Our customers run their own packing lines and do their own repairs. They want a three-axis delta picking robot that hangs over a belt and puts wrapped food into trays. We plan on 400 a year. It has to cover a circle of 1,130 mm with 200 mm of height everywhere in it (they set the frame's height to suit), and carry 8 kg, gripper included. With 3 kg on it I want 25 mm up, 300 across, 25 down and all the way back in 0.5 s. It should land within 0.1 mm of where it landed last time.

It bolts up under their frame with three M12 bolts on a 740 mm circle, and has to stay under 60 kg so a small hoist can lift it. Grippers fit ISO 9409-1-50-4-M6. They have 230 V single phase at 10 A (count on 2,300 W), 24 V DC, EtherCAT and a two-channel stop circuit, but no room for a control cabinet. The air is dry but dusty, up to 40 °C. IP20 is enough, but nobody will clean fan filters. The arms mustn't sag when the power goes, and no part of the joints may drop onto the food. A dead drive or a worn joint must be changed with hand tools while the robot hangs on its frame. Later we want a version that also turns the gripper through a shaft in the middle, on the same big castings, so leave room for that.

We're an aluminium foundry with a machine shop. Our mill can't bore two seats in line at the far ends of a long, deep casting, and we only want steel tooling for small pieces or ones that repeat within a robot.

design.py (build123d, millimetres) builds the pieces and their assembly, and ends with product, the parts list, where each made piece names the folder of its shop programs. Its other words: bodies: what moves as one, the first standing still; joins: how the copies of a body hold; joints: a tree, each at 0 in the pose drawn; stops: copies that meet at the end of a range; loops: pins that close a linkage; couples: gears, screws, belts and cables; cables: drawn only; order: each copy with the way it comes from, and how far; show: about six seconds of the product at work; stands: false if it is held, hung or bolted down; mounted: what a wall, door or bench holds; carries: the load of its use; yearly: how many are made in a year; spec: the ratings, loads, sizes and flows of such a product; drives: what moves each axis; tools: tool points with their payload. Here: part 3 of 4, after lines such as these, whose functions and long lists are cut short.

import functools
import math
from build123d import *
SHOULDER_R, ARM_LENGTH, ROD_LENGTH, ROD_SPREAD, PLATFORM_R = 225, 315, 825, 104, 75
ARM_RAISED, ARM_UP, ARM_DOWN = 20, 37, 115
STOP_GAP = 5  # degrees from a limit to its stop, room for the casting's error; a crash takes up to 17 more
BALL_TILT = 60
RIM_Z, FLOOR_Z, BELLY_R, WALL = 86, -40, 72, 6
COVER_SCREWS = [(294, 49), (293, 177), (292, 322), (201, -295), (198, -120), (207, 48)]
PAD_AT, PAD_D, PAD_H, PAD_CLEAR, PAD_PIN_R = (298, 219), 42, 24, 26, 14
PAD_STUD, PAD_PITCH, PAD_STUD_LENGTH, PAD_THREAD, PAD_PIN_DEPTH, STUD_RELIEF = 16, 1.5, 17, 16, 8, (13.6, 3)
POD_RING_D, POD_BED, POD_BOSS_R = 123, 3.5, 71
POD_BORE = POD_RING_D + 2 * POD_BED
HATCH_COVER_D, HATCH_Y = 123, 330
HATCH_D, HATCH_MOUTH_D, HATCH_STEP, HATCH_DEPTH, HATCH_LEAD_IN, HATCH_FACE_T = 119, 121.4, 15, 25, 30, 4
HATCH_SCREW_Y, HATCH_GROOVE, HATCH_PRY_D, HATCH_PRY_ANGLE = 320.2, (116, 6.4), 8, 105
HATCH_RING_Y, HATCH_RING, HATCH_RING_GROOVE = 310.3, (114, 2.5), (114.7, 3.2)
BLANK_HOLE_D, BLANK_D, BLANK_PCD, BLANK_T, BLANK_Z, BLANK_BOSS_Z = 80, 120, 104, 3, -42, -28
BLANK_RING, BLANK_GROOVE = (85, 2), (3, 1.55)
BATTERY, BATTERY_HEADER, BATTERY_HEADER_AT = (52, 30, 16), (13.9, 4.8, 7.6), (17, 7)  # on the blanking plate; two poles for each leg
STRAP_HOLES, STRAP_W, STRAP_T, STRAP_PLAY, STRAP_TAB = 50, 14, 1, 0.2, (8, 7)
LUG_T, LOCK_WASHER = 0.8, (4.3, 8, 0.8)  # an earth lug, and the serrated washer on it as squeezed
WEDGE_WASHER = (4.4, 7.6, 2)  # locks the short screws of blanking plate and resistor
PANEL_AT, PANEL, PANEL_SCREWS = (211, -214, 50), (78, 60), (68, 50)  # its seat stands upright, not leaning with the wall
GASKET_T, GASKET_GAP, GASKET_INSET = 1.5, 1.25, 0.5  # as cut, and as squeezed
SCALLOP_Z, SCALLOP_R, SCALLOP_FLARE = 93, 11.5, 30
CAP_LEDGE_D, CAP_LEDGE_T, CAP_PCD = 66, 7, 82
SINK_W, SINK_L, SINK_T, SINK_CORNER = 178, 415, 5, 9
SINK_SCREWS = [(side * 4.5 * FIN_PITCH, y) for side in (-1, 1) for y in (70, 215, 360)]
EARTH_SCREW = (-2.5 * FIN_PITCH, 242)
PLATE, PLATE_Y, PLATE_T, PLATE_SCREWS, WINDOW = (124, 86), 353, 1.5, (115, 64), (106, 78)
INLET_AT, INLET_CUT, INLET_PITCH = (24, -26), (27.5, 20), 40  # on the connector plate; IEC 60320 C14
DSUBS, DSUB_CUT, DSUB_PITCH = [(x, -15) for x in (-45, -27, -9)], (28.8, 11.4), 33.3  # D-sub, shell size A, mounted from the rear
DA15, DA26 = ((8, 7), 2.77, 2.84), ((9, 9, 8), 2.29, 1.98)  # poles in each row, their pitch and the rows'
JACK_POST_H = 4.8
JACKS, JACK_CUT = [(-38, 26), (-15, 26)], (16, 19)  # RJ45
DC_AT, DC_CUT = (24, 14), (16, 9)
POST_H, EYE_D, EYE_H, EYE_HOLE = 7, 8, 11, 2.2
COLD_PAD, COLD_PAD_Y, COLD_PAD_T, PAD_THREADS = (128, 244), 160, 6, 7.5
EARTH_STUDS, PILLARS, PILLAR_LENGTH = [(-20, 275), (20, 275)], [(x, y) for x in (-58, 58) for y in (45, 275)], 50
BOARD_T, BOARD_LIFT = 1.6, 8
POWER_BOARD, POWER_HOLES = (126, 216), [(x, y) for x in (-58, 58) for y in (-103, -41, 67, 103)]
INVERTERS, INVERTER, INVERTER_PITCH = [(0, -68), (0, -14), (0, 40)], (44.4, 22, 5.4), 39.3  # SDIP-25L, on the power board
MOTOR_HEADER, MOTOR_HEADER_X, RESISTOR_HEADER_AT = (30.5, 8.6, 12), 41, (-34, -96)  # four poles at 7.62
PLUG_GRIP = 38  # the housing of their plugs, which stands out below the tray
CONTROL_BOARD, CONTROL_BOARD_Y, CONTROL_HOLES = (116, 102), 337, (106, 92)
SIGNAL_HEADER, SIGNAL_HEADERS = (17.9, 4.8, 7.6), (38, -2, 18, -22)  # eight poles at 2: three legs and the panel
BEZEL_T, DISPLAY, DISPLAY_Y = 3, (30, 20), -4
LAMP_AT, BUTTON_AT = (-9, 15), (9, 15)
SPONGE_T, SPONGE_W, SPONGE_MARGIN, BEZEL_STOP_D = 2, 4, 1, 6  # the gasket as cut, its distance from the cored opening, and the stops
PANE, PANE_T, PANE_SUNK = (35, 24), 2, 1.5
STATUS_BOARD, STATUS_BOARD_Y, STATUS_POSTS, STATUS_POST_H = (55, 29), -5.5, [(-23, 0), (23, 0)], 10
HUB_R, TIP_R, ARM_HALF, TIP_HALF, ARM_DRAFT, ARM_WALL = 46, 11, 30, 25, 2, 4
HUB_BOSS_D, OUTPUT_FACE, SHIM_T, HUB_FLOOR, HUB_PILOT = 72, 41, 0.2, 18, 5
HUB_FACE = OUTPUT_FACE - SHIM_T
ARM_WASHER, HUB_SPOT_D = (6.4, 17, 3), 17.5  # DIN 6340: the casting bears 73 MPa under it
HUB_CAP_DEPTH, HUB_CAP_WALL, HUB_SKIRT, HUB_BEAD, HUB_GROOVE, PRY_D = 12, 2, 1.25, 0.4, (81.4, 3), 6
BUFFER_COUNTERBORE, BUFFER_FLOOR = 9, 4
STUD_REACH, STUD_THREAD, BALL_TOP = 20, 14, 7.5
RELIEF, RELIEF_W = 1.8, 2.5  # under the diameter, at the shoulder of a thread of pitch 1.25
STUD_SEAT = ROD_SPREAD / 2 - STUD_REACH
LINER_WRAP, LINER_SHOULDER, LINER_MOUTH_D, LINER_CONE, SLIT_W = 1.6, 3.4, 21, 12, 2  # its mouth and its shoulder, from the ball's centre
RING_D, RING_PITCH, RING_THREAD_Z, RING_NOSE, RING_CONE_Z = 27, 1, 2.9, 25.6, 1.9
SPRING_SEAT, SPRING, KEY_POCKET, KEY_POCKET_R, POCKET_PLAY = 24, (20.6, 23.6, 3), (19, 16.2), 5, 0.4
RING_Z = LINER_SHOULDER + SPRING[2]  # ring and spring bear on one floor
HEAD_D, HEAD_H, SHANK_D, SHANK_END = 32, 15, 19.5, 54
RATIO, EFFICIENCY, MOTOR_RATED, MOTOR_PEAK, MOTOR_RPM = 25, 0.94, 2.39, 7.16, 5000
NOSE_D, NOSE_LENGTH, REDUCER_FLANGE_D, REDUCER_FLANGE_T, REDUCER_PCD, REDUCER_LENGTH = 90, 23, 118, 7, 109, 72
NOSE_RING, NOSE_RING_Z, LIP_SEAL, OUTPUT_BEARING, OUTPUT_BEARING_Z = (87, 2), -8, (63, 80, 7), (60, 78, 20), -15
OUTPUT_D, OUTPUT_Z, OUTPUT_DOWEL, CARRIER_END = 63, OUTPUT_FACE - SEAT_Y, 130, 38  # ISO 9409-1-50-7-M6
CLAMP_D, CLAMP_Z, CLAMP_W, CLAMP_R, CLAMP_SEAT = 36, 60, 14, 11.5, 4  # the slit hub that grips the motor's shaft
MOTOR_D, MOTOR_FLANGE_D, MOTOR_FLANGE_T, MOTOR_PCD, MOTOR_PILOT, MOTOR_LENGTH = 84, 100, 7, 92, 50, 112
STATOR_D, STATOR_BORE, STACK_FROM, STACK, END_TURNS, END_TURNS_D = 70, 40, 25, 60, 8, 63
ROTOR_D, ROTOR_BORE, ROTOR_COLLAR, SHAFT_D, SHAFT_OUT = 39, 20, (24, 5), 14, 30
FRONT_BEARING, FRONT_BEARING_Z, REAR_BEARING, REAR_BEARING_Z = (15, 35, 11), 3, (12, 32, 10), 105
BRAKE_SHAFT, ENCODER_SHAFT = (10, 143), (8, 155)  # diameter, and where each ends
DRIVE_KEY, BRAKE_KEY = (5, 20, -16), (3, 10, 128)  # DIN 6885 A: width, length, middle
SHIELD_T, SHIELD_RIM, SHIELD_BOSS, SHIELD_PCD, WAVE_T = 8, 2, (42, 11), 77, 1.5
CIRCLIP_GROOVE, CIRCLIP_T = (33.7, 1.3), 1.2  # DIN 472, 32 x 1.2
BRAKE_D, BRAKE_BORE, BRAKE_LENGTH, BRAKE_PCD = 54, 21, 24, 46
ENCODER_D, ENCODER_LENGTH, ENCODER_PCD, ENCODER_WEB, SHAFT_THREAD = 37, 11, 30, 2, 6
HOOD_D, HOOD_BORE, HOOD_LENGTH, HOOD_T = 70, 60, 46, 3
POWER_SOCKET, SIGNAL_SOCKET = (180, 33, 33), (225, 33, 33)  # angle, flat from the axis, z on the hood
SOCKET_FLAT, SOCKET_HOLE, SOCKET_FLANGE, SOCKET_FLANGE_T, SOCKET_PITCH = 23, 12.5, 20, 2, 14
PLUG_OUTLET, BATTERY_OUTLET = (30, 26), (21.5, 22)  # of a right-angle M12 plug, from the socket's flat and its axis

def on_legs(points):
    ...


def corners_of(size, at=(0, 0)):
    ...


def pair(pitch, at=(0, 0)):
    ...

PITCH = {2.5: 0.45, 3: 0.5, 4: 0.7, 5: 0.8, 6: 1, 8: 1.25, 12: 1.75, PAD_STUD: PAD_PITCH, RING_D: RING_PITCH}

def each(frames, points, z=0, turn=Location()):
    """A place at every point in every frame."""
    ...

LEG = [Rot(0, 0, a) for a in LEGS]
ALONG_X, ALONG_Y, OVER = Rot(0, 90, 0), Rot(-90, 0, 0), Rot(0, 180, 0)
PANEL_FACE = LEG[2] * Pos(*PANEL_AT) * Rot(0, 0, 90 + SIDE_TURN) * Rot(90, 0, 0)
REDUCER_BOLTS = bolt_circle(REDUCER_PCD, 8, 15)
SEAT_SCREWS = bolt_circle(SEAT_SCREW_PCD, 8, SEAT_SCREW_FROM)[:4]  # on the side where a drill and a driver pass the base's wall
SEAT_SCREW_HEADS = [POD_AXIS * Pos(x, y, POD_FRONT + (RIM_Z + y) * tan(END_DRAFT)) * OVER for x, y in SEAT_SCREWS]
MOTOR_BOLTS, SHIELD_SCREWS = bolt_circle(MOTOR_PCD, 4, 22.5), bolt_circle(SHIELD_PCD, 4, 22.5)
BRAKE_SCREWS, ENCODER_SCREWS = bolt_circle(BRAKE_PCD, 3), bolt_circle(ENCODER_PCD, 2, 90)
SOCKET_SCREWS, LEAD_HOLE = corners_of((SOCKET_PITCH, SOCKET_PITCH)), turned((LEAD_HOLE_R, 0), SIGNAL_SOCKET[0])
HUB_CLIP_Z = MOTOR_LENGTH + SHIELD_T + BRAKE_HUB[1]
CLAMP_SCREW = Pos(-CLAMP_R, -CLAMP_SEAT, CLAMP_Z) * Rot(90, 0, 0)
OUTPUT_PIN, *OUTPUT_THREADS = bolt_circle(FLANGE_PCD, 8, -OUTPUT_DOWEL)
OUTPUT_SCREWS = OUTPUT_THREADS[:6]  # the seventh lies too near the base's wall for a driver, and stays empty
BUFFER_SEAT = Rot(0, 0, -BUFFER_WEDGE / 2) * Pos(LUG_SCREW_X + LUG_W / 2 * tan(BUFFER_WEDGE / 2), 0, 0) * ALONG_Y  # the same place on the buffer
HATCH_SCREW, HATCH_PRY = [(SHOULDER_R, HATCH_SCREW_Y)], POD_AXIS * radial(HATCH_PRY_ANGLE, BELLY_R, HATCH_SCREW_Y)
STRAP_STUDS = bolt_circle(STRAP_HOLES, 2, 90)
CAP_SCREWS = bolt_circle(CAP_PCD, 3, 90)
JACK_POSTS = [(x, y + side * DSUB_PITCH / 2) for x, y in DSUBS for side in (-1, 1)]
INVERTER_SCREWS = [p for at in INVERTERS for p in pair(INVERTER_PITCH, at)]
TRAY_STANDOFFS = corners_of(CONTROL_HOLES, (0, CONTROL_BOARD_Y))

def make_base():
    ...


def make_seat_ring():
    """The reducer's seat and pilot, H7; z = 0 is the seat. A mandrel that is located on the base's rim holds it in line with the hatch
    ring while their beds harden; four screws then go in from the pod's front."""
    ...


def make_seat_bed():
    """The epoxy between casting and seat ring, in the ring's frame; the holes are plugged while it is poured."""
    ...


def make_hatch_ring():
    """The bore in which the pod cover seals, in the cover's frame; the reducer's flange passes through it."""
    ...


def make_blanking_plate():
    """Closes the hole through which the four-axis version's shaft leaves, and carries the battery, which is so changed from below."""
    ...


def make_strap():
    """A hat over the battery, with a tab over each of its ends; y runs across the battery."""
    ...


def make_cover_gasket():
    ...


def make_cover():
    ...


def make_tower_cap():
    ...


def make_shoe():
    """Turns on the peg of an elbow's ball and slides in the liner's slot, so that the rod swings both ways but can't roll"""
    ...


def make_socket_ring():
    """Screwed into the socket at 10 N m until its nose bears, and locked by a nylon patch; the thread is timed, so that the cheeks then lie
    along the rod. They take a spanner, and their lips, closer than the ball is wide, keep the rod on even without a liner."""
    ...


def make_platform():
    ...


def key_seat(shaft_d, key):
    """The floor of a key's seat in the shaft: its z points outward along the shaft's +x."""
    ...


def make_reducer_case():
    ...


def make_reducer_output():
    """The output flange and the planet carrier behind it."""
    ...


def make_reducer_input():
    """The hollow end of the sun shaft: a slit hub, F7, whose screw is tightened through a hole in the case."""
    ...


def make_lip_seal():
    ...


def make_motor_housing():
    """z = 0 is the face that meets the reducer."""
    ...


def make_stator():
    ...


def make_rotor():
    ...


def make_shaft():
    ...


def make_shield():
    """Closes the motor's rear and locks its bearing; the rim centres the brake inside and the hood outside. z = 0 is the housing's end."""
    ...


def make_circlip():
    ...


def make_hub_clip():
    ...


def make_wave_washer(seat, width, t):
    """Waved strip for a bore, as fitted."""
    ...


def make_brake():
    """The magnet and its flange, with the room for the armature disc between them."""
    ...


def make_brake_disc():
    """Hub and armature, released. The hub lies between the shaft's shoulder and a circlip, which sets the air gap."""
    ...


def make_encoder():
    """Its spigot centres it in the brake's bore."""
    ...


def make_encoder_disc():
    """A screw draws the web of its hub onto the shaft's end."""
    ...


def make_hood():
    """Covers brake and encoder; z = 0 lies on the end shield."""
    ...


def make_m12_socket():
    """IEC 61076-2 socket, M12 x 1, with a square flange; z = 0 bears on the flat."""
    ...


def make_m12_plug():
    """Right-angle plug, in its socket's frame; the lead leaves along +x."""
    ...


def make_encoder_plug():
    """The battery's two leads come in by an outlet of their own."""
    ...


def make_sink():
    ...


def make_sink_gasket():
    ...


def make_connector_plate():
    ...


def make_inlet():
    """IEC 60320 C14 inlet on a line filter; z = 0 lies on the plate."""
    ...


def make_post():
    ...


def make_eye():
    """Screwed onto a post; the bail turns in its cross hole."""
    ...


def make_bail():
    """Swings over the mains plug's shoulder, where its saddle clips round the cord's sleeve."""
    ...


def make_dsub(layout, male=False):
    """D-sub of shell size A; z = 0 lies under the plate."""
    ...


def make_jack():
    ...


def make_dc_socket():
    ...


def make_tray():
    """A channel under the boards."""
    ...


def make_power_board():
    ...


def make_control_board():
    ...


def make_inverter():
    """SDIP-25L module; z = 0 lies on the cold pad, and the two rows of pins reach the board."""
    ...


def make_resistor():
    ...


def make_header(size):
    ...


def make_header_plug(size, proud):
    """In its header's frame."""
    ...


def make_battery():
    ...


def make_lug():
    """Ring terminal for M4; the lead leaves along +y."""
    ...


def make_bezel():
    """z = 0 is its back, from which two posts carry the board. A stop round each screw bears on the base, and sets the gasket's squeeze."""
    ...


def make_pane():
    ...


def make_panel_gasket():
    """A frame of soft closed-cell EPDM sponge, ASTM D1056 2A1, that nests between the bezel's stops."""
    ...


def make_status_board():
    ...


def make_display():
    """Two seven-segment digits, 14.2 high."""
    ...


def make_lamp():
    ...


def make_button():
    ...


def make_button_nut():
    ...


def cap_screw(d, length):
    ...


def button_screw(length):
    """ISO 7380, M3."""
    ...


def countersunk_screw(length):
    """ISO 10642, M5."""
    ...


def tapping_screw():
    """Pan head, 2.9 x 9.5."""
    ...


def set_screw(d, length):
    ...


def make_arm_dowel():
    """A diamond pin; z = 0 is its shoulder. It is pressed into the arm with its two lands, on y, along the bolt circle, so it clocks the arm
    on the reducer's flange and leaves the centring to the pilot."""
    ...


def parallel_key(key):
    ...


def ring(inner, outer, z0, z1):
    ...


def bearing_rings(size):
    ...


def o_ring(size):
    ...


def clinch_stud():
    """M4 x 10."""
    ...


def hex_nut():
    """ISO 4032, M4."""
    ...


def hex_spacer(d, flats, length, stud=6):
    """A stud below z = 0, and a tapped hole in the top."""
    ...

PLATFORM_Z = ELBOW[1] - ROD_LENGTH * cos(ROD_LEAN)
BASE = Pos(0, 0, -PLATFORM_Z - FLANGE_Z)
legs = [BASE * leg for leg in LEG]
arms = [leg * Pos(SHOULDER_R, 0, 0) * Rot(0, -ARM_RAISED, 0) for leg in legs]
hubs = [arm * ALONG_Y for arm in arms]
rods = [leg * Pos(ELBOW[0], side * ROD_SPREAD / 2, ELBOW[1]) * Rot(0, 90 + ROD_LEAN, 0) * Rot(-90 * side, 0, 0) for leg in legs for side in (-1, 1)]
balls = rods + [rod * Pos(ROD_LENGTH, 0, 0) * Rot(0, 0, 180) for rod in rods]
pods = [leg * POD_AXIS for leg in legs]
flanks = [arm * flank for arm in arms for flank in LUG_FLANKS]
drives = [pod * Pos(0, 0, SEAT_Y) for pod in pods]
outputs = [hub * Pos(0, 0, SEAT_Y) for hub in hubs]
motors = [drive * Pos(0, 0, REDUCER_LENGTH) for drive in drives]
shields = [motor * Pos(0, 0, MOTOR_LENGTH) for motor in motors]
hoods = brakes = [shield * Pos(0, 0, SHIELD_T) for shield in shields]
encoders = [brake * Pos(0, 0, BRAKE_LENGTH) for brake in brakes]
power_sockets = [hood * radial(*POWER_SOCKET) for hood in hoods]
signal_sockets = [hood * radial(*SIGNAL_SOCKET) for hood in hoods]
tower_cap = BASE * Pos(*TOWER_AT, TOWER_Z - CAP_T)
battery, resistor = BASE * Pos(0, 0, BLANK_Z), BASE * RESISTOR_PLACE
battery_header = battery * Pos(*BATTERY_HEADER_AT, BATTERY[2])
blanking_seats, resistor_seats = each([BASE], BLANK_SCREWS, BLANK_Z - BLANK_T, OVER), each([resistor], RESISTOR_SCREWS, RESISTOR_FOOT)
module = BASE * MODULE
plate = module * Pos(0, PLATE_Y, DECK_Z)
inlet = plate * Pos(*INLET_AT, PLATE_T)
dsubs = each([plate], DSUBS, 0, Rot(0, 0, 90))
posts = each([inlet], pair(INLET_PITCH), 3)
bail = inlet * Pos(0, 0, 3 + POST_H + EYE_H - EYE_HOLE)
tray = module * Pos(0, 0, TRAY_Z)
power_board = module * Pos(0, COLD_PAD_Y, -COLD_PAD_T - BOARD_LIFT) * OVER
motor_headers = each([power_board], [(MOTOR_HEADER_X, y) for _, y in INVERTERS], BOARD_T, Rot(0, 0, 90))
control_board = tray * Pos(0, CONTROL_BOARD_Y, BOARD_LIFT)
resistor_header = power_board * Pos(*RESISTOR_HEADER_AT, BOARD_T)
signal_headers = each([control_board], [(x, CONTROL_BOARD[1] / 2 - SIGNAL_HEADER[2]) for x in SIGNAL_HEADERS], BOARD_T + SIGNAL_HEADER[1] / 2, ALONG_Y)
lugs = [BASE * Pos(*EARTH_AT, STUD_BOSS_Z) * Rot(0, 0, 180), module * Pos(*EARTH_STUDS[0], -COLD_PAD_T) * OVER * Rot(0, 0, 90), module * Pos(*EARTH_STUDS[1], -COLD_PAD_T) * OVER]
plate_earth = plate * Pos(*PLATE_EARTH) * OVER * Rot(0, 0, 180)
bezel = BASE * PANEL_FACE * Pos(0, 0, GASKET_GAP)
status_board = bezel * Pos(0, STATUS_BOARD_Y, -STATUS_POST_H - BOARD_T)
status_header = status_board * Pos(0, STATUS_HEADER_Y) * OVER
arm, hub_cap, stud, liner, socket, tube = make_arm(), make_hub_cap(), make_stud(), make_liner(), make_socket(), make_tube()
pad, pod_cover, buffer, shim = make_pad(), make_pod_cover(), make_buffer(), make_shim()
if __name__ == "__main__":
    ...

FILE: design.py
    case, output, sun, lip_seal = make_reducer_case(), make_reducer_output(), make_reducer_input(), make_lip_seal()
    housing, stator, rotor, shaft, shield, hood = make_motor_housing(), make_stator(), make_rotor(), make_shaft(), make_shield(), make_hood()
    brake, brake_disc, encoder, encoder_disc = make_brake(), make_brake_disc(), make_encoder(), make_encoder_disc()
    output_rings, front_rings, rear_rings = bearing_rings(OUTPUT_BEARING), bearing_rings(FRONT_BEARING), bearing_rings(REAR_BEARING)
    seat_ring, seat_bed, hatch_ring, hatch_bed = make_seat_ring(), make_seat_bed(), make_hatch_ring(), ring(POD_RING_D, POD_BORE, -HATCH_DEPTH, -HATCH_STEP)
    wave_washer, hub_clip, shoe, encoder_plug = make_wave_washer(FRONT_BEARING[1], 3, 0.4), make_hub_clip(), make_shoe(), make_encoder_plug()
    liner_spring, arm_washer = ring(*SPRING[:2], 0, SPRING[2]), ring(*ARM_WASHER[:2], 0, ARM_WASHER[2])
    socket_ring, circlip, m12_socket, m12_plug, lug = make_socket_ring(), make_circlip(), make_m12_socket(), make_m12_plug(), make_lug()
    post, eye, jack, inverter = make_post(), make_eye(), make_jack(), make_inverter()
    motor_header, motor_plug = make_header(MOTOR_HEADER), make_header_plug(MOTOR_HEADER, PLUG_GRIP)
    signal_header, signal_plug = make_header(SIGNAL_HEADER), make_header_plug(SIGNAL_HEADER, 4)
    screw, seat_screw = functools.cache(cap_screw), countersunk_screw(25)
    arm_dowel, wedge_washer = make_arm_dowel(), ring(*WEDGE_WASHER[:2], 0, WEDGE_WASHER[2])
    assembly = Compound(children=[
        # Base
        BASE * make_base(),  # Base-1
        *[at * pad for at in each(legs, [PAD_AT], RIM_Z)],  # Mounting pad
        *[at * seat_ring for at in drives],  # Seat ring
        *[at * seat_bed for at in drives],  # Seat bed
        *[leg * head * seat_screw for leg in legs for head in SEAT_SCREW_HEADS],  # Seat screw
        *[at * Pos(0, 0, HATCH_Y) * hatch_ring for at in pods],  # Hatch ring
        *[at * Pos(0, 0, HATCH_Y) * hatch_bed for at in pods],  # Hatch bed
        BASE * Pos(0, 0, BLANK_Z + BLANK_GROOVE[1] / 2) * o_ring(BLANK_RING),  # Blanking O-ring-1
        BASE * Pos(0, 0, BLANK_Z - BLANK_T) * make_blanking_plate(),  # Blanking plate-1
        *[at * Pos(0, 0, WEDGE_WASHER[2]) * screw(4, 12) for at in blanking_seats],  # Blanking screw
        battery * make_battery(),  # Battery-1
        battery * make_strap(),  # Battery strap-1
        *[at * clinch_stud() for at in each([battery], STRAP_STUDS, -BLANK_T)],  # Strap stud
        *[at * hex_nut() for at in each([battery], STRAP_STUDS, STRAP_T)],  # Strap nut
        battery_header * make_header(BATTERY_HEADER),  # Battery header-1
        battery_header * make_header_plug(BATTERY_HEADER, 4),  # Battery plug-1
        resistor * make_resistor(),  # Braking resistor-1
        *[at * Pos(0, 0, WEDGE_WASHER[2]) * screw(4, 10) for at in resistor_seats],  # Resistor screw
        *[at * wedge_washer for at in blanking_seats + resistor_seats],  # Wedge lock washer
        *[at * lug for at in lugs + [plate_earth]],  # Earth lug
        *[at * Pos(0, 0, LUG_T) * ring(*LOCK_WASHER[:2], 0, LOCK_WASHER[2]) for at in lugs + [plate_earth]],  # Lock washer
        *[at * Pos(0, 0, LUG_T + LOCK_WASHER[2]) * screw(4, 8) for at in lugs],  # Earth screw
        *[at * Pos(0, 0, HATCH_Y) * pod_cover for at in pods],  # Pod cover
        *[at * Pos(0, 0, HATCH_RING_Y) * o_ring(HATCH_RING) for at in pods],  # Pod O-ring
        *[at * set_screw(6, 14) for at in each(legs, HATCH_SCREW, -HATCH_GROOVE[0] / 2 - 14, OVER)],  # Pod set screw
        # Cover
        BASE * Pos(0, 0, RIM_Z) * make_cover_gasket(),  # Cover gasket-1
        BASE * make_cover(),  # Cover-1
        *[at * screw(5, 16) for at in each(legs, COVER_SCREWS, SCALLOP_Z)],  # Cover screw
        tower_cap * make_tower_cap(),  # Tower cap-1
        *[at * screw(3, 12) for at in each([tower_cap], CAP_SCREWS, -CAP_LEDGE_T, OVER)],  # Tower screw
        # Reducers
        *[at * case for at in drives],  # Reducer case
        *[at * output for at in outputs],  # Reducer output
        *[at * sun for at in drives],  # Reducer input
        *[at * CLAMP_SCREW * screw(4, 12) for at in drives],  # Clamp screw
        *[at * Pos(0, 0, OUTPUT_BEARING_Z) * output_rings[0] for at in drives],  # Output bearing inner ring
        *[at * Pos(0, 0, OUTPUT_BEARING_Z) * output_rings[1] for at in drives],  # Output bearing outer ring
        *[at * Pos(0, 0, -NOSE_LENGTH) * lip_seal for at in drives],  # Lip seal
        *[at * Pos(0, 0, NOSE_RING_Z) * o_ring(NOSE_RING) for at in drives],  # Reducer O-ring
        *[at * screw(5, 16) for at in each(drives, REDUCER_BOLTS, REDUCER_FLANGE_T)],  # Reducer screw
        # Motors
        *[at * housing for at in motors],  # Motor housing
        *[at * screw(4, 16) for at in each(motors, MOTOR_BOLTS, MOTOR_FLANGE_T)],  # Motor screw
        *[at * stator for at in motors],  # Stator
        *[at * rotor for at in motors],  # Rotor
        *[at * shaft for at in motors],  # Motor shaft
        *[at * key_seat(SHAFT_D, DRIVE_KEY) * parallel_key(DRIVE_KEY) for at in motors],  # Drive key
        *[at * key_seat(BRAKE_SHAFT[0], BRAKE_KEY) * parallel_key(BRAKE_KEY) for at in motors],  # Brake key
        *[at * Pos(0, 0, FRONT_BEARING_Z) * front_rings[0] for at in motors],  # Front bearing inner ring
        *[at * Pos(0, 0, FRONT_BEARING_Z) * front_rings[1] for at in motors],  # Front bearing outer ring
        *[at * Pos(0, 0, REAR_BEARING_Z) * rear_rings[0] for at in motors],  # Rear bearing inner ring
        *[at * Pos(0, 0, REAR_BEARING_Z) * rear_rings[1] for at in motors],  # Rear bearing outer ring
        *[at * Pos(0, 0, FRONT_BEARING_Z - WAVE_T) * wave_washer for at in motors],  # Wave washer
        *[at * Pos(0, 0, REAR_BEARING_Z - CIRCLIP_T) * circlip for at in motors],  # Circlip
        *[at * shield for at in shields],  # End shield
        *[at * brake for at in brakes],  # Brake
        *[at * brake_disc for at in brakes],  # Brake disc
        *[at * Pos(0, 0, HUB_CLIP_Z) * hub_clip for at in motors],  # Hub clip
        *[at * screw(3, 30) for at in each(encoders, BRAKE_SCREWS)],  # Brake screw
        *[at * encoder for at in encoders],  # Encoder
        *[at * encoder_disc for at in encoders],  # Encoder disc
        *[at * Pos(0, 0, ENCODER_LENGTH + ENCODER_WEB) * screw(3, 6) for at in encoders],  # Disc screw
        *[at * screw(2.5, 16) for at in each(encoders, ENCODER_SCREWS, ENCODER_LENGTH)],  # Encoder screw
        *[at * hood for at in hoods],  # Encoder hood
        *[at * screw(3, 20) for at in each(hoods, SHIELD_SCREWS, HOOD_T)],  # Hood screw
        *[at * m12_socket for at in power_sockets],  # Power socket
        *[at * m12_plug for at in power_sockets],  # Power plug
        *[at * m12_socket for at in signal_sockets],  # Encoder socket
        *[at * encoder_plug for at in signal_sockets],  # Encoder plug
        *[at * screw(2.5, 6) for at in each(power_sockets + signal_sockets, SOCKET_SCREWS, SOCKET_FLANGE_T)],  # Socket screw
        # Arms, rods and platform
        *[at * arm for at in arms],  # Inner arm
        *[at * BUFFER_SEAT.inverse() * buffer for at in flanks],  # Stop buffer
        *[at * Pos(0, 0, BUFFER_FLOOR) * screw(5, 12) for at in flanks],  # Buffer screw
        *[at * Pos(0, 0, HUB_FACE) * shim for at in hubs],  # Friction shim
        *[at * arm_dowel for at in each(hubs, [OUTPUT_PIN], HUB_FACE, Rot(0, 0, -OUTPUT_DOWEL))],  # Arm dowel
        *[at * arm_washer for at in each(hubs, OUTPUT_SCREWS, HUB_FLOOR, OVER)],  # Arm washer
        *[at * screw(6, 35) for at in each(hubs, OUTPUT_SCREWS, HUB_FLOOR - ARM_WASHER[2], OVER)],  # Arm screw
        *[at * Pos(0, 0, -ARM_HALF) * hub_cap for at in hubs],  # Hub cap
        *[at * stud for at in balls],  # Ball stud
        *[at * liner for at in balls],  # Liner
        *[at * Pos(0, 0, BALL_TOP + 0.05) * shoe for at in rods],  # Shoe
        *[at * Pos(0, 0, LINER_SHOULDER) * liner_spring for at in balls],  # Liner spring
        *[at * socket_ring for at in balls],  # Socket ring
        *[at * socket for at in balls],  # Socket
        *[at * Pos(SHANK_END, 0, 0) * ALONG_X * tube for at in rods],  # Rod tube
        BASE * Pos(0, 0, PLATFORM_Z) * make_platform(),  # Platform-1
        # Controller
        module * Pos(0, 0, -GASKET_GAP) * make_sink_gasket(),  # Controller gasket-1
        module * make_sink(),  # Heat sink-1
        *[at * screw(4, 16) for at in each([module], SINK_SCREWS, SINK_T)],  # Controller screw
        module * Pos(*EARTH_SCREW, SINK_T) * ring(4.3, 9, 0, 0.8),  # Bonding washer-1
        module * Pos(*EARTH_SCREW, SINK_T + 0.8) * screw(4, 10),  # Bonding screw-1
        plate * make_connector_plate(),  # Connector plate-1
        *[at * button_screw(6) for at in each([plate], corners_of(PLATE_SCREWS), PLATE_T)],  # Plate screw
        plate_earth * Pos(0, 0, -PLATE_T) * clinch_stud(),  # Earth stud-1
        plate_earth * Pos(0, 0, LUG_T + LOCK_WASHER[2]) * hex_nut(),  # Earth nut-1
        inlet * make_inlet(),  # Mains inlet-1
        *[at * post for at in posts],  # Bail post
        *[at * Pos(0, 0, POST_H) * eye for at in posts],  # Bail eye
        *[at * button_screw(16) for at in each([inlet], pair(INLET_PITCH), -PLATE_T, OVER)],  # Post screw
        bail * make_bail(),  # Bail-1
        dsubs[0] * make_dsub(DA15),  # D-sub socket-1
        dsubs[1] * make_dsub(DA26),  # Belt socket-1
        dsubs[2] * make_dsub(DA15, male=True),  # Input socket-1
        *[at * hex_spacer(3, 5, JACK_POST_H, 5) for at in each([plate], JACK_POSTS, PLATE_T)],  # Jack post
        *[at * jack for at in each([plate], JACKS, PLATE_T)],  # Fieldbus socket
        plate * Pos(*DC_AT, PLATE_T) * make_dc_socket(),  # DC socket-1
        power_board * make_power_board(),  # Power board-1
        *[at * inverter for at in each([power_board], INVERTERS, -BOARD_LIFT)],  # Inverter module
        *[at * screw(3, 10) for at in each([power_board], INVERTER_SCREWS, INVERTER[2] - BOARD_LIFT)],  # Inverter screw
        *[at * hex_spacer(3, 5.5, BOARD_LIFT) for at in each([power_board], POWER_HOLES, -BOARD_LIFT)],  # Board spacer
        *[at * screw(3, 6) for at in each([power_board], POWER_HOLES, BOARD_T) + each([control_board], corners_of(CONTROL_HOLES), BOARD_T)],  # Board screw
        *[at * motor_header for at in motor_headers],  # Motor header
        *[at * motor_plug for at in motor_headers],  # Motor lead plug
        resistor_header * motor_header,  # Resistor header-1
        resistor_header * motor_plug,  # Resistor plug-1
        *[at * hex_spacer(4, 7, PILLAR_LENGTH) for at in each([module], PILLARS, -COLD_PAD_T, OVER)],  # Pillar
        tray * make_tray(),  # Tray-1
        *[at * screw(4, 8) for at in each([tray], PILLARS, 0, OVER)],  # Tray screw
        *[at * ring(3, 4.2, 0, BOARD_LIFT) for at in each([tray], TRAY_STANDOFFS)],  # Standoff
        control_board * make_control_board(),  # Control board-1
        *[at * signal_header for at in signal_headers],  # Signal header
        *[at * signal_plug for at in signal_headers + [status_header]],  # Signal lead plug
        # Status panel
        BASE * PANEL_FACE * Pos(0, 0, (GASKET_GAP - SPONGE_T) / 2) * make_panel_gasket(),  # Panel gasket-1
        bezel * make_bezel(),  # Bezel-1
        *[at * button_screw(10) for at in each([bezel], corners_of(PANEL_SCREWS), BEZEL_T)],  # Panel screw
        bezel * Pos(0, DISPLAY_Y, PANE_SUNK - PANE_T) * make_pane(),  # Pane-1
        bezel * Pos(*LAMP_AT, -1) * make_lamp(),  # Status lamp-1
        bezel * Pos(*BUTTON_AT, BEZEL_T) * make_button(),  # Brake release button-1
        bezel * Pos(*BUTTON_AT, BEZEL_T) * make_button_nut(),  # Button nut-1
        status_board * make_status_board(),  # Status board-1
        status_board * Pos(0, DISPLAY_Y - STATUS_BOARD_Y, BOARD_T) * make_display(),  # Display-1
        status_header * signal_header,  # Status header-1
        *[at * tapping_screw() for at in each([status_board], STATUS_POSTS, 0, OVER)],  # Status screw
    ])


# ======== Product


def point(frame, *xyz):
    return [round(v, 3) for v in (frame * Pos(*xyz)).position]


def way(frame, *xyz):
    return [round(v, 6) for v in ((frame * Pos(*xyz)).position - frame.position).normalized()]


def nth(name, k, per=1):
    """The copies of a piece that belong to unit k, counted from 0, where each unit has per of them."""
    return [f"{name}-{k * per + j + 1}" for j in range(per)]


def every(name, count):
    return nth(name, 0, count)


def of_unit(k, *names):
    return [f"{name}-{k + 1}" for name in names]


def put(copies, frame=None, heading=(0, 0, 1), travel=30):
    return {"put": [copies] if isinstance(copies, str) else copies, "from": way(frame or BASE, *heading), "travel": travel}


def steered(copies, frame, *moves):
    """Put in by several straight moves, listed from the place outward."""
    return {"put": copies, "path": [point(Location((0, 0, 0), frame.orientation), *move) for move in moves]}


def group(name, steps, frame=None, heading=(0, 0, 1), travel=30):
    """Built aside, and then put in as one."""
    return [{"group": name, "steps": steps}, put("@" + name, frame, heading, travel)]


def thread(male, d, z0, z1, at=((0, 0),), pitch=None):
    return [{"male": male, "d": d, "pitch": pitch or PITCH[d], "from": [x, y, z0], "to": [x, y, z1]} for x, y in at]


def cross_thread(frame, d, depth, pitch=None):
    return [{"male": False, "d": d, "pitch": pitch or PITCH[d], "from": point(frame, 0, 0, 0), "to": point(frame, 0, 0, -depth)}]


def stud_seats(frames):
    return [t for frame in frames for side in (1, -1) for t in cross_thread(frame * Rot(-90 * side, 0, 0) * Pos(0, 0, STUD_SEAT), 8, STUD_THREAD + 2)]


def made(folder, material, finish, **more):
    return {"folder": folder, "material": material, "finish": finish, **more}


def bought(name, finish, material, grams, **more):
    return {"bought": name, "finish": finish, "material": material, "grams": grams, **more}


def standard(name, finish=None):
    return {"bought": name, **({"finish": finish} if finish else {})}


def lead(d, finish, *stations):
    """A cable in the base; each station is a frame, a point in it and the cable's heading there."""
    return {"d": d, "finish": finish, "through": [["base", point(frame, *at), way(frame, *heading)] for frame, at, heading in stations]}


UP, DOWN, FORE, AFT, LEFT, RIGHT = (0, 0, 1), (0, 0, -1), (0, -1, 0), (0, 1, 0), (-1, 0, 0), (1, 0, 0)
CAST, BAR, SHEET = "aluminium A356", "aluminium 6061-T6", "aluminium 5052-H32"
GREY, BLACK, NAVY, PALE, DARK_SCREW = "#b9b7b8 paint", "#23252b paint", "#1b2135 paint", "#d2d1cc paint", "blackened steel"
REDUCER = "planetary reducer, size 90, two stages, 25:1, flange output with preloaded bearing pair and lip seal, clamping input hub, 3 arcmin, 170 N m, 510 N m in a shock"
MOTOR = "frameless servo motor 70 x 60, 230 V 750 W, 2.39 N m rated, 7.16 N m peak, 5000 rpm, with thermistor"
BRAKE = "permanent-magnet holding brake, closed without current, 24 V 12 W, 4.5 N m"
ENCODER = "absolute encoder, 17 bit, multi-turn, with a hold-up capacitor for the battery change, RS-485, 5 V 0.5 W"
PACK = "lithium battery pack 3.6 V 4.8 Ah with protection diode and keyed socket of three pairs of poles"
EPOXY = "aluminium-filled epoxy resin, poured, good to 120 C"
DSUB_NUTS = thread(False, 3, 0, -4, pair(DSUB_PITCH))
M12_END, M12_NUT = thread(True, 12, 6, 14, pitch=1), thread(False, 12, 6, 14, pitch=1)

pieces = {
    "Base": made("base", CAST, GREY, threads=thread(False, PAD_STUD, RIM_Z, RIM_Z - PAD_STUD_LENGTH - 2, on_legs([PAD_AT]))),
    "Mounting pad": made("mounting_pad", "stainless steel 303", "stainless steel", threads=thread(True, PAD_STUD, -STUD_RELIEF[1], -PAD_STUD_LENGTH) + thread(False, 12, PAD_H, PAD_H - PAD_THREAD)),
    "Seat ring": made("seat_ring", BAR, "aluminium"),
    "Seat bed": bought(EPOXY, "dark grey plastic", "epoxy", 58),
    "Seat screw": standard("ISO10642 M5x25", "stainless steel"),
    "Hatch ring": made("hatch_ring", BAR, "aluminium"),
    "Hatch bed": bought(EPOXY, "dark grey plastic", "epoxy", 24),
    "Blanking O-ring": standard("ORING 85x2"),
    "Blanking plate": made("blanking_plate", SHEET, GREY),
    "Blanking screw": standard("ISO4762 M4x12", "stainless steel"),
    "Battery": bought(PACK, "blue plastic", "PVC", 45),
    "Battery strap": made("battery_strap", SHEET, "aluminium"),
    "Strap stud": standard("STUD M4x10"),
    "Strap nut": standard("ISO4032 M4"),
    "Battery header": bought(PACK, "white plastic", "PA6 V0", 0.5),

    "Battery plug": bought("keyed plug, 6 poles at 2, 2 A", "white plastic", "PA6 V0", 0.5),
    "Braking resistor": bought("braking resistor 20 ohm in a flat aluminium case, with thermal cut-out, rated 100 W, 10 kW for 0.1 s", "aluminium", BAR, 250),
    "Resistor screw": standard("ISO4762 M4x10"),
    "Wedge lock washer": bought("wedge-locking washer for M4, glued pair, 4.4 x 7.6 x 2", "stainless steel", "stainless steel 316", 0.4),
    "Earth lug": bought("crimp ring terminal M4, 2.5 mm2", "tin", "copper", 1.5),
    "Lock washer": bought("serrated lock washer DIN 6798 A 4.3", "zinc steel", "spring steel", 0.15),
    "Earth screw": standard("ISO4762 M4x8"),
    "Pod cover": made("pod_cover", BAR, "#14110e paint"),
    "Pod O-ring": standard("ORING 114x2.5"),
    "Pod set screw": standard("ISO4026 M6x14", "stainless steel"),
    "Cover gasket": made("cover_gasket", "silicone", "light grey rubber"),
    "Cover": made("cover", CAST, GREY),
    "Cover screw": standard("ISO4762 M5x16", DARK_SCREW),
    "Tower cap": made("tower_cap", BAR, "#232c45 paint"),
    "Tower screw": standard("ISO4762 M3x12"),
    "Reducer case": bought(REDUCER, "blackened steel", "alloy steel 42CrMo4", 1900, threads=thread(False, 4, REDUCER_LENGTH, REDUCER_LENGTH - 11, MOTOR_BOLTS)),
    "Reducer output": bought(REDUCER, "steel", "alloy steel 42CrMo4", 1450, threads=thread(False, 6, OUTPUT_Z, OUTPUT_Z + 14, OUTPUT_THREADS)),
    "Reducer input": bought(REDUCER, "steel", "alloy steel 42CrMo4", 130, threads=cross_thread(CLAMP_SCREW * Pos(0, 0, -CLAMP_SEAT - 0.5), 4, 11)),
    "Clamp screw": standard("ISO4762 M4x12"),  # 12.9, at 4 N m
    "Output bearing inner ring": bought(REDUCER, "steel", "bearing steel 100Cr6", 90),
    "Output bearing outer ring": bought(REDUCER, "steel", "bearing steel 100Cr6", 130),
    "Lip seal": bought(REDUCER, "brown rubber", "rubber FKM", 20),
    "Reducer O-ring": standard("ORING 87x2"),
    "Reducer screw": standard("ISO4762 M5x16"),
    "Motor housing": made("motor_housing", BAR, "aluminium"),
    "Motor screw": standard("ISO4762 M4x16"),
    "Stator": bought(MOTOR, "copper", "steel DC01", 1150),
    "Rotor": bought(MOTOR, "nickel", "steel DC01", 400),
    "Motor shaft": made("motor_shaft", "alloy steel 42CrMo4", "steel"),
    "Drive key": bought("parallel key DIN 6885 A 5 x 5 x 20", "steel", "steel C45", 3.7),
    "Brake key": bought("parallel key DIN 6885 A 3 x 3 x 10", "steel", "steel C45", 0.7),
    "Front bearing inner ring": standard("BEARING 6202"),
    "Front bearing outer ring": standard("BEARING 6202"),
    "Rear bearing inner ring": standard("BEARING 6201"),
    "Rear bearing outer ring": standard("BEARING 6201"),
    "Wave washer": bought("wave spring washer for a bearing of 35, free height 3, 60 N at 1.5", "blackened steel", "spring steel", 1, flexible=True),
    "Circlip": bought("circlip DIN 472 32 x 1.2", "blackened steel", "spring steel", 2.2, flexible=True),
    "End shield": made("end_shield", BAR, "aluminium"),
    "Brake": bought(BRAKE, "zinc steel", "mild steel S235", 290, threads=thread(False, 2.5, BRAKE_LENGTH, BRAKE_LENGTH - 6, ENCODER_SCREWS)),
    "Brake disc": bought(BRAKE, "dark grey plastic", "mild steel S235", 35),
    "Hub clip": bought("circlip DIN 471 10 x 1", "blackened steel", "spring steel", 0.35, flexible=True),
    "Brake screw": standard("ISO4762 M3x30"),
    "Encoder": bought(ENCODER, "black plastic", "PBT-GF30", 22),
    "Encoder disc": bought(ENCODER, "aluminium", BAR, 5),
    "Disc screw": standard("ISO4762 M3x6"),
    "Encoder screw": standard("ISO4762 M2.5x16"),
    "Encoder hood": made("encoder_hood", BAR, "aluminium"),
    "Hood screw": standard("ISO4762 M3x20"),
    "Power socket": bought("M12 flange socket, S-coded, 3 poles and an earth pole bonded to the flange, 630 V 12 A", "nickel", "brass C360", 18, threads=M12_END),
    "Power plug": bought("M12 right-angle plug, S-coded, 630 V 12 A", "orange plastic", "TPU", 20, threads=M12_NUT),
    "Encoder socket": bought("M12 flange socket, A-coded, 12 poles, 30 V 1.5 A", "nickel", "brass C360", 18, threads=M12_END),
    "Encoder plug": bought("M12 right-angle plug, A-coded, 12 poles, shielded, with two outlets", "black plastic", "TPU", 18, threads=M12_NUT),
    "Socket screw": standard("ISO4762 M2.5x6"),
    "Inner arm": made("inner_arm", CAST, BLACK, threads=stud_seats([Pos(ARM_LENGTH, 0, 0)])),
    "Stop buffer": made("stop_buffer", "TPU", "black plastic"),
    "Buffer screw": standard("ISO4762 M5x12", "stainless steel"),
    "Friction shim": bought("diamond-coated friction shim for ISO 9409-1-50, 63 x 32 x 0.2", "nickel", "spring steel", 3.2),
    "Arm dowel": bought("diamond locating pin, hardened, head 6 g6 x 7, shank 4 p6 x 10", "steel", "tool steel O1", 2.1),
    "Arm washer": bought("hardened washer DIN 6340 6.4 x 17 x 3", "zinc steel", "steel C45", 4.6),
    "Arm screw": standard("ISO4762 M6x35", "zinc steel"),  # 12.9, zinc flake, at 17 N m: 14 kN each, and 840 N m by the shim's friction against 168 at work and 480 in a crash
    "Hub cap": made("hub_cap", "ABS", "#33353b plastic"),
    "Ball stud": made("ball_stud", "stainless steel 420", "stainless steel", threads=thread(True, 8, -STUD_REACH - RELIEF_W, -STUD_REACH - STUD_THREAD)),
    "Liner": made("liner", "acetal (POM)", "#d2d1cc plastic"),
    "Shoe": made("shoe", "brass C360", "brass"),
    "Liner spring": bought("crest-to-crest wave spring for a bore of 24, 17-7 PH, strip 1.5 x 0.3, six turns of 4.5 waves, flat ends, free height 5.7, 55 N at 3", "stainless steel", "stainless spring steel 301", 1.9),
    "Socket ring": made("socket_ring", BAR, "aluminium", threads=thread(True, RING_D, -LINER_WRAP, RING_THREAD_Z)),
    "Socket": made("socket", BAR, PALE, threads=thread(False, RING_D, -LINER_WRAP, RING_Z - 2 * RING_PITCH)),
    "Rod tube": bought("roll-wrapped carbon fibre tube 16 x 14 x 717", "#4a4a4d plastic", "carbon fibre", 52),
    "Platform": made("platform", CAST, "#1f2230 paint", threads=stud_seats([leg * Pos(PLATFORM_R, 0, 0) for leg in LEG])),  # heat-treated to T6 before it is machined
    "Controller gasket": made("controller_gasket", "rubber EPDM", "black rubber"),
    "Heat sink": made("heat_sink", CAST, NAVY),
    "Controller screw": standard("ISO4762 M4x16", DARK_SCREW),
    "Bonding washer": standard("ISO7089 M4", DARK_SCREW),
    "Bonding screw": standard("ISO4762 M4x10", DARK_SCREW),
    "Connector plate": made("connector_plate", SHEET, NAVY),
    "Plate screw": standard("ISO7380 M3x6", DARK_SCREW),
    "Earth stud": standard("STUD M4x10"),
    "Earth nut": standard("ISO4032 M4"),
    "Mains inlet": bought("IEC 60320 C14 inlet with line filter, 250 V 10 A", "black plastic", "PA6 V0", 45),
    "Bail post": bought("round spacer 6 x 3.2 x 7", "nickel", "brass C360", 1.2),
    "Bail eye": made("bail_eye", BAR, "#e6c31e paint"),
    "Post screw": standard("ISO7380 M3x16"),
    "Bail": made("bail", "stainless steel 304", "#e6c31e paint"),
    # No two of the three take the same plug: stop channels and outputs; belt encoders; inputs and RS-232
    "D-sub socket": bought("D-sub socket, shell size A, 15 poles, female, with ribbon lead", "nickel", "steel DC01", 9, threads=DSUB_NUTS),
    "Belt socket": bought("D-sub socket, shell size A, high density, 26 poles, female, with ribbon lead", "nickel", "steel DC01", 9, threads=DSUB_NUTS),
    "Input socket": bought("D-sub socket, shell size A, 15 poles, male, with ribbon lead", "nickel", "steel DC01", 9, threads=DSUB_NUTS),
    "Jack post": bought("D-sub jack post M3", "nickel", "brass C360", 1, threads=thread(True, 3, 0, -5)),
    "Fieldbus socket": bought("RJ45 snap-in panel socket, shielded", "black plastic", "PBT-GF30", 8),
    "DC socket": bought("snap-in panel socket, 2 poles, 24 V 9 A", "black plastic", "PA6 V0", 4),
    "Power board": made("power_board", "FR4", "green"),
    "Inverter module": bought("three-phase IGBT module STGIPS30C60-H with overcurrent comparator, 600 V 30 A, 6 W loss", "black plastic", "PPS-GF40", 13),
    "Inverter screw": standard("ISO4762 M3x10"),
    "Board spacer": bought("hexagon spacer M3 x 8, male and female", "nickel", "brass C360", 1.6, threads=thread(True, 3, 0, -6) + thread(False, 3, BOARD_LIFT, 1.5)),
    "Board screw": standard("ISO4762 M3x6"),
    "Motor header": bought("keyed board socket, 4 poles at 7.62, 12 A", "green plastic", "PA6 V0", 3),
    "Motor lead plug": bought("keyed plug with cable housing, 4 poles at 7.62, 12 A", "green plastic", "PA6 V0", 13),
    "Resistor header": bought("keyed board socket, second coding, 4 poles at 7.62, 12 A", "green plastic", "PA6 V0", 3),
    "Resistor plug": bought("keyed plug with cable housing, second coding, 4 poles at 7.62, 12 A", "green plastic", "PA6 V0", 13),
    "Pillar": bought("hexagon spacer M4 x 50, male and female", "zinc steel", "free-cutting steel 11SMnPb30", 16, threads=thread(True, 4, 0, -6) + thread(False, 4, PILLAR_LENGTH, PILLAR_LENGTH - 10)),
    "Tray": made("tray", SHEET, "aluminium"),
    "Tray screw": standard("ISO4762 M4x8"),
    "Standoff": standard("STANDOFF M3x8"),
    "Control board": made("control_board", "FR4", "green"),
    "Signal header": bought("keyed board socket, side entry, 8 poles at 2, 2 A", "white plastic", "PA6 V0", 0.6),
    "Signal lead plug": bought("keyed plug, 8 poles at 2, 2 A", "white plastic", "PA6 V0", 0.6),
    "Panel gasket": made("panel_gasket", "foam", "black rubber"),
    "Bezel": made("bezel", "ABS", "#0c0c0d plastic"),
    "Panel screw": standard("ISO7380 M3x10", DARK_SCREW),
    "Pane": made("pane", "acrylic", "clear"),
    "Status lamp": standard("LED 5"),
    "Brake release button": bought("sealed push button, M7 bush, 24 V 1 A, closes while held", "black plastic", "PA6", 3, threads=thread(True, 7, -4, 3, pitch=0.75)),
    "Button nut": bought("panel nut M7 x 0.75", "nickel", "brass C360", 0.7, threads=thread(False, 7, 0, 1.8, pitch=0.75)),
    "Status board": made("status_board", "FR4", "black"),
    "Display": bought("two-digit seven-segment LED display DA56-11, 5 V 0.3 W", "dark grey plastic", "PC", 4),
    "Status header": bought("keyed board socket, top entry, 8 poles at 2, 2 A", "white plastic", "PA6 V0", 0.6),
    "Status screw": standard("TAPPING 2.9x9.5"),
}

# Ball studs, pads, set screws and the screws of drives, arms and buffers go in with threadlocker.
bodies, joints, joins, couples, hard_stops = {"base": ["Base-1"]}, [], [], [], []
for k in range(3):
    shoulder, arm_body, rotor_body = f"shoulder {k + 1}", f"arm {k + 1}", f"rotor {k + 1}"
    bodies[arm_body] = of_unit(k, "Inner arm", "Hub cap", "Friction shim", "Arm dowel", "Reducer output", "Output bearing inner ring") + nth("Ball stud", k, 2)
    bodies[arm_body] += nth("Stop buffer", k, 2) + nth("Buffer screw", k, 2)
    bodies[arm_body] += nth("Arm washer", k, len(OUTPUT_SCREWS)) + nth("Arm screw", k, len(OUTPUT_SCREWS))
    bodies[rotor_body] = of_unit(k, "Motor shaft", "Rotor", "Reducer input", "Clamp screw", "Drive key", "Brake key", "Brake disc", "Hub clip", "Encoder disc", "Disc screw", "Front bearing inner ring", "Rear bearing inner ring")
    others = {f"shoulder {j + 1}": 2 * ARM_RAISED for j in range(3) if j != k}  # an arm reaches its lower stop once the others have come down too
    axis = {"at": point(pods[k], 0, 0, 0), "axis": way(pods[k], *UP)}
    joints += [
        {"name": shoulder, "type": "hinge", "on": "base", "moves": arm_body, **axis, "range": [ARM_RAISED - ARM_UP, ARM_RAISED + ARM_DOWN], "after": others},
        {"name": f"motor {k + 1}", "type": "hinge", "on": "base", "moves": rotor_body, "at": point(motors[k], 0, 0, STACK_FROM), "axis": axis["axis"]},
    ]
    couples.append({"follows": f"motor {k + 1}", "drive": shoulder, "ratio": RATIO, "between": of_unit(k, "Reducer input", "Reducer output"), "unit": True})
    lower, upper = nth("Stop buffer", k, 2)
    hard_stops += [{"joint": shoulder, "at": at, "between": [copy, "Base-1"]} for at, copy in ((ARM_RAISED - ARM_UP - STOP_GAP, upper), (ARM_RAISED + ARM_DOWN + STOP_GAP, lower))]
    joins += [
        [*of_unit(k, a, b), how]
        for a, b, how in (
            ("Seat ring", "Seat bed", "glue"),
            ("Hatch ring", "Hatch bed", "glue"),
            ("Stator", "Motor housing", "glue"),
            ("Rotor", "Motor shaft", "glue"),
            ("Front bearing inner ring", "Motor shaft", "press"),
            ("Rear bearing inner ring", "Motor shaft", "press"),
            ("Reducer input", "Motor shaft", "clamp"),
            ("Drive key", "Motor shaft", "press"),
            ("Brake key", "Motor shaft", "press"),
            ("Arm dowel", "Inner arm", "press"),
            ("Hub cap", "Inner arm", "snap"),
            ("Motor lead plug", "Motor header", "press"),
        )
    ]
    joins += [[bed, "Base-1", "glue"] for bed in of_unit(k, "Seat bed", "Hatch bed")]
    joins += [[f"{name}-{k + 1}", "Power board-1", "solder"] for name in ("Inverter module", "Motor header")]

BALL_RANGE = {"tilt": [-BALL_TILT, BALL_TILT], "lean": [-BALL_TILT, BALL_TILT], "turn": [-135, 60]}
loops = []
for k, rod in enumerate(rods):
    name, ends, axis = f"rod {k + 1}", (k, k + 6), way(legs[k // 2], *AFT)
    bodies[name] = [f"Rod tube-{k + 1}"] + [copy for end in ends for copy in of_unit(end, "Socket", "Liner", "Liner spring", "Socket ring")]
    # The shoe makes the elbow's ball a joint of two axes: the stud's, and one across the rod.
    bodies[f"shoe {k + 1}"] = [f"Shoe-{k + 1}"]
    elbow = {"type": "hinge", "at": point(rod, 0, 0, 0)}
    joints += [
        {"name": f"elbow {k + 1}", "on": f"arm {k // 2 + 1}", "moves": f"shoe {k + 1}", **elbow, "axis": axis},
        {"name": f"sway {k + 1}", "on": f"shoe {k + 1}", "moves": name, **elbow, "axis": way(rod, *AFT), "range": [-BALL_TILT, BALL_TILT]},
    ]
    wrist = {"type": "ball", "at": point(rod, ROD_LENGTH, 0, 0), "axis": axis}
    if k == 0:
        joints.append({"name": "wrist", "on": name, "moves": "platform", **wrist, "range": BALL_RANGE})
    else:
        loops.append({"between": [name, "platform"], **wrist})
    joins += [[f"Socket-{end + 1}", f"Rod tube-{k + 1}", "glue"] for end in ends]
bodies["platform"] = ["Platform-1"] + nth("Ball stud", 1, 6)
bodies["bail"] = ["Bail-1"]
joints.append({"name": "bail", "type": "hinge", "on": "base", "moves": "bail", "at": point(bail, 0, 0, 0), "axis": way(bail, *RIGHT), "slack": True})
joins += [[copy, "Connector plate-1", "snap"] for copy in every("Fieldbus socket", 2) + ["DC socket-1"]]
joins.append(["Earth stud-1", "Connector plate-1", "press"])
joins += [[copy, "Blanking plate-1", "press"] for copy in every("Strap stud", 2)]
joins += [[copy, "Tray-1", "press"] for copy in every("Standoff", 4)]
joins.append(["Resistor header-1", "Power board-1", "solder"])
joins += [[copy, "Control board-1", "solder"] for copy in every("Signal header", 4)]
joins += [[copy, "Status board-1", "solder"] for copy in ("Display-1", "Status header-1")]
joins += [[*copies, "press"] for copies in zip(every("Signal lead plug", 5) + of_unit(0, "Battery plug", "Resistor plug"), every("Signal header", 4) + of_unit(0, "Status header", "Battery header", "Resistor header"))]
joins += [[copy, "Bezel-1", "glue"] for copy in ("Pane-1", "Status lamp-1")]


def drive_steps(k):
    """A motor is built and bolted to its reducer; the drive goes in through the pod's rear hatch, as does a 150 bit on a 300 extension for its screws.
    Each socket's leads are drawn out through its hole and crimped on, before its flange is screwed down."""
    axis = drives[k]
    on = lambda heading, travel, *names: put(of_unit(k, *names), axis, heading, travel)
    spindle = [
        on(UP, 10, "Motor shaft"),
        on(DOWN, 120, "Rotor"),
        on(DOWN, 50, "Front bearing inner ring", "Front bearing outer ring"),
        on(RIGHT, 10, "Drive key"),
    ]
    rear_end = [on(UP, 10, "End shield"), on(DOWN, 20, "Rear bearing inner ring", "Rear bearing outer ring"), on(DOWN, 10, "Circlip")]
    reducer = [
        on(UP, 10, "Reducer case", "Reducer output", "Reducer input", "Output bearing inner ring", "Output bearing outer ring", "Lip seal"),
        on(DOWN, 30, "Reducer O-ring"),
    ]
    drive = [
        on(UP, 10, "Motor housing"),
        on(UP, 100, "Stator"),
        on(UP, 120, "Wave washer"),
        *group(f"spindle {k + 1}", spindle, axis, UP, 150),
        *group(f"rear end {k + 1}", rear_end, axis, UP, 65),
        on(RIGHT, 10, "Brake key"),
        on(UP, 45, "Brake", "Brake disc"),
        on(UP, 30, "Hub clip"),
        put(nth("Brake screw", k, 3), axis, UP, 40),
        on(UP, 20, "Encoder", "Encoder disc"),
        put(nth("Encoder screw", k, 2) + of_unit(k, "Disc screw"), axis),
        on(UP, 55, "Encoder hood"),
        put(nth("Hood screw", k, 4), axis, UP, 80),
        put(f"Power socket-{k + 1}", power_sockets[k], UP, 15),
        put(nth("Socket screw", k, 4), power_sockets[k], UP, 15),
        put(f"Encoder socket-{k + 1}", signal_sockets[k], UP, 15),
        put(nth("Socket screw", k + 3, 4), signal_sockets[k], UP, 15),
        *group(f"reducer {k + 1}", reducer, axis, DOWN, 40),
        put(nth("Motor screw", k, 4), axis, UP, 180),
        put(f"Clamp screw-{k + 1}", axis * CLAMP_SCREW, UP, 60),
    ]
    hatch = [on(UP, 10, "Pod cover"), on(DOWN, 25, "Pod O-ring")]
    return [
        on(UP, 290, "Seat ring"),
        on(UP, 30, "Hatch ring"),
        {"put": of_unit(k, "Seat bed", "Hatch bed"), "in_place": "poured"},
        put(nth("Seat screw", k, len(SEAT_SCREWS)), axis, DOWN),
        *group(f"drive {k + 1}", drive, axis, UP, 320),
        put(nth("Reducer screw", k, 8), axis, UP, 290),
        put(f"Power plug-{k + 1}", power_sockets[k], UP, 15),
        put(f"Encoder plug-{k + 1}", signal_sockets[k], UP, 15),
        *group(f"hatch {k + 1}", hatch, axis, UP, 30),
        put(f"Pod set screw-{k + 1}", BASE, DOWN),
    ]


def arm_steps(k):
    """The dowel is pressed in on the bench, with the hub's floor on an anvil. The arm goes on raised by 20, where a straight driver passes
    the base's wall to all six screws."""
    arm = [put(f"Inner arm-{k + 1}"), put(f"Arm dowel-{k + 1}", legs[k], AFT, 20), put(f"Friction shim-{k + 1}", legs[k], AFT, 10)]
    arm += [put(copy, flanks[j], UP, 45) for j in (2 * k, 2 * k + 1) for copy in of_unit(j, "Stop buffer", "Buffer screw")]
    return [
        {"group": f"arm set {k + 1}", "steps": arm},
        steered([f"@arm set {k + 1}"], legs[k], (0, -10, 0), (120, 0, 0)),
        put(nth("Arm washer", k, len(OUTPUT_SCREWS)), legs[k], FORE, 52),
        put(nth("Arm screw", k, len(OUTPUT_SCREWS)), legs[k], FORE, 82),
        steered([f"Hub cap-{k + 1}"], legs[k], (0, -HUB_CAP_DEPTH - 1, 0), (80, 0, 0)),
    ]


def rod_steps(k):
    """The studs are screwed in by their flats, each with its ring and liner on. The sockets are bonded in a length jig; the rod is pushed
    onto both balls, and the rings are screwed home. To change the liners only the rings are undone, and the studs stay."""
    ends = (k, k + 6)
    steps, rod = [], [put(f"Rod tube-{k + 1}"), *[put(f"Socket-{end + 1}", balls[end], LEFT) for end in ends]]
    for end in ends:
        stud, liner, spring, socket_ring = of_unit(end, "Ball stud", "Liner", "Liner spring", "Socket ring")
        ball = [put(stud), put(liner, balls[end], UP, 20), put(socket_ring, balls[end], DOWN, 45)]
        steps += [*group(f"ball {end + 1}", ball, balls[end], UP, 20), put(spring, balls[end], UP, 20)]
    return [*steps, put(f"Shoe-{k + 1}", rods[k], UP, 10), *group(f"rod set {k + 1}", rod, rods[k], UP, 20)]


battery_steps = [
    put("Blanking plate-1"),
    put(every("Strap stud", 2), BASE, DOWN),
    put(["Battery-1", "Battery header-1"]),
    put("Battery strap-1"),
    put(every("Strap nut", 2) + ["Battery plug-1"]),
]
panel_steps = [
    put("Bezel-1", bezel),
    put(["Pane-1", "Status lamp-1"], bezel, DOWN),
    put("Brake release button-1", bezel, DOWN),
    put("Button nut-1", bezel),
    put("Panel gasket-1", bezel, DOWN),
    *group("status electronics", [put("Status board-1", bezel), put("Display-1", bezel), put("Status header-1", bezel, DOWN)], bezel, DOWN),
    put(every("Status screw", 2), bezel, DOWN),
    put("Signal lead plug-5", bezel, DOWN),
]
connector_steps = [
    put("Connector plate-1", module),
    put("Earth stud-1", module),
    *[put(copy, module, DOWN) for copy in ("Earth lug-4", "Lock washer-4", "Earth nut-1")],
    put(["Mains inlet-1", "DC socket-1", *every("Fieldbus socket", 2)], module, UP, 55),
    put(of_unit(0, "D-sub socket", "Belt socket", "Input socket"), module, DOWN),
    put(every("Jack post", 6), module),
    put(every("Bail post", 2), module),
    *group("bail set", [put("Bail-1", module), put("Bail eye-1", module, LEFT), put("Bail eye-2", module, RIGHT)], module),
    put(every("Post screw", 2), module, DOWN, 70),
]
tray_steps = [
    put("Tray-1", module),
    put(every("Standoff", 4), module, DOWN),
    *group("control electronics", [put("Control board-1", module), put(every("Signal header", 4), module)], module, UP, 60),
    put(nth("Board screw", 2, 4), module, UP, 60),
    put(every("Signal lead plug", 4), module, AFT),
]
controller_steps = [
    put("Heat sink-1", module),
    put("Bonding washer-1", module, UP, 45),
    put("Bonding screw-1", module, UP, 55),
    *group("connector panel", connector_steps, module, UP, 70),
    put(every("Plate screw", 4), module),
    *[put(copy, module, DOWN) for copy in of_unit(2, "Earth lug", "Lock washer", "Earth screw")],
    put(every("Board spacer", 8), module, DOWN),
    *group("power electronics", [put("Power board-1", module), put(every("Inverter module", 3), module), put(every("Motor header", 3) + ["Resistor header-1"], module, DOWN)], module, DOWN),
    put(every("Inverter screw", 6) + every("Board screw", 8), module, DOWN),
    put(every("Pillar", 4), module, DOWN),
    *group("tray set", tray_steps, module, DOWN, 60),
    put(every("Tray screw", 4), module, DOWN),
    *[put(copy, module, DOWN, 65) for copy in of_unit(1, "Earth lug", "Lock washer", "Earth screw")],
    put(every("Motor lead plug", 3) + ["Resistor plug-1"], module, DOWN, 45),
]
# The leads are laid before the cover goes on. The finished controller is stood on its side beside its opening, and their plugs and
# the earth lug go in through the tray's windows; here the plugs go in with the drives and boards
order = [
    put("Base-1"),
    put(every("Mounting pad", 3)),
    put(["Braking resistor-1", "Earth lug-1"], travel=130),
    put(["Lock washer-1", *every("Wedge lock washer", 10)[6:]], travel=130),
    put(every("Resistor screw", 4) + ["Earth screw-1"], travel=130),
    *[step for k in range(3) for step in drive_steps(k)],
    *[step for k in range(3) for step in arm_steps(k)],
    put("Blanking O-ring-1", BASE, DOWN),
    *group("battery set", battery_steps, BASE, DOWN, 40),
    put(every("Wedge lock washer", 6), BASE, DOWN),
    put(every("Blanking screw", 6), BASE, DOWN),
    *group("status panel", panel_steps, bezel, UP, 35),
    put(every("Panel screw", 4), bezel),
    put("Cover gasket-1"),
    *group("cover set", [put("Cover-1"), put("Tower cap-1"), put(every("Tower screw", 3), BASE, DOWN, 150)], travel=40),
    put(every("Cover screw", 18)),
    put("Controller gasket-1", module),
    *group("controller", controller_steps, module, UP, 80),
    put(every("Controller screw", 6), module, UP, 60),
    put("Platform-1", BASE, DOWN),
    *[step for k in range(6) for step in rod_steps(k)],
]

# Rails. 230 V, 10 A: mains inlet and filter, fuse, mains relay, precharge thermistor with its bypass relay, bridge; on the power board.
#   325 V link, 7 A for moments: three inverter modules of 30 A, which trip at 27 A (a motor takes 4 A, and 12 A, 17 at the crest, for a
#     moment), and the brake chopper. Its resistor lies on the base's floor and reports its cut-out. The link bleeds to 60 V in 75 s.
#     A stop from full speed with 8 kg gives back 270 J, at 9 kW at first; from 380 V on, the 20 ohm take 19 A and hold the link under 410 V.
#   24 V, fused at 3 A: DC socket, to the control board: the stop circuit and the user's outputs.
#   Safe 24 V, 1.7 A: through the two stop relays in series, to three brakes of 0.5 A and, by the link lead, to the power board.
#   15 V, 0.06 A and 3.3 V, 0.1 A: from the safe 24 V by a converter with reinforced insulation, for the gate drivers and their processor.
#   5 V, 1 A and 3.3 V, 0.5 A: from 24 V on the control board, for the encoders, the status board and the processor.
#   3.6 V: the battery, which keeps the encoders' turns by a red and a black lead to each of their plugs, with the controller in or out.
# Each motor hangs on its inverter by an orange lead of 4 x 1.5. Its encoder, thermistor and brake share a black shielded lead, to an
# RS-485 receiver, behind a TVS array, and a brake switch on the control board. Display, lamp and brake release come by a grey lead.
# An encoder's plug: 1 and 2, 5 V and 0 V; 3 and 4, data; 5 and 6, thermistor; 7 and 8, brake; 9 and 10, battery plus and minus; two spare.
# The stop button is on the cell's front panel: its two channels come in at the first D-sub, and each holds one force-guided relay.
# When either opens, the drives stop the arms under power, in 0.06 s at most, and the brakes are set. A capacitor holds the relay for 0.15 to
# 0.4 s; then it takes away the gate supply, the mains and the brakes' current, without a processor. In each channel a small self-holding
# relay cuts the capacitor's feed within 5 ms, so the delay runs out even if the channel closes again. The relays stay out until a start,
# and none is taken while the delay runs.
# Toward each limit the controller holds an arm's speed to what the drive can stop in the travel that is left.
# Earth runs from the inlet to the connector plate and to the heat sink, and from there to the base, the motors and the 0 V. There is no fan.
# Nothing runs along the arms, so no lead bends at work. Those to the controller have 300 of slack, the battery's 150, and those inside
# the controller 100, to be plugged in before the tray goes on; the slack is not drawn
LEG_SIDE = SHOULDER_R - POWER_SOCKET[1] - PLUG_OUTLET[0]
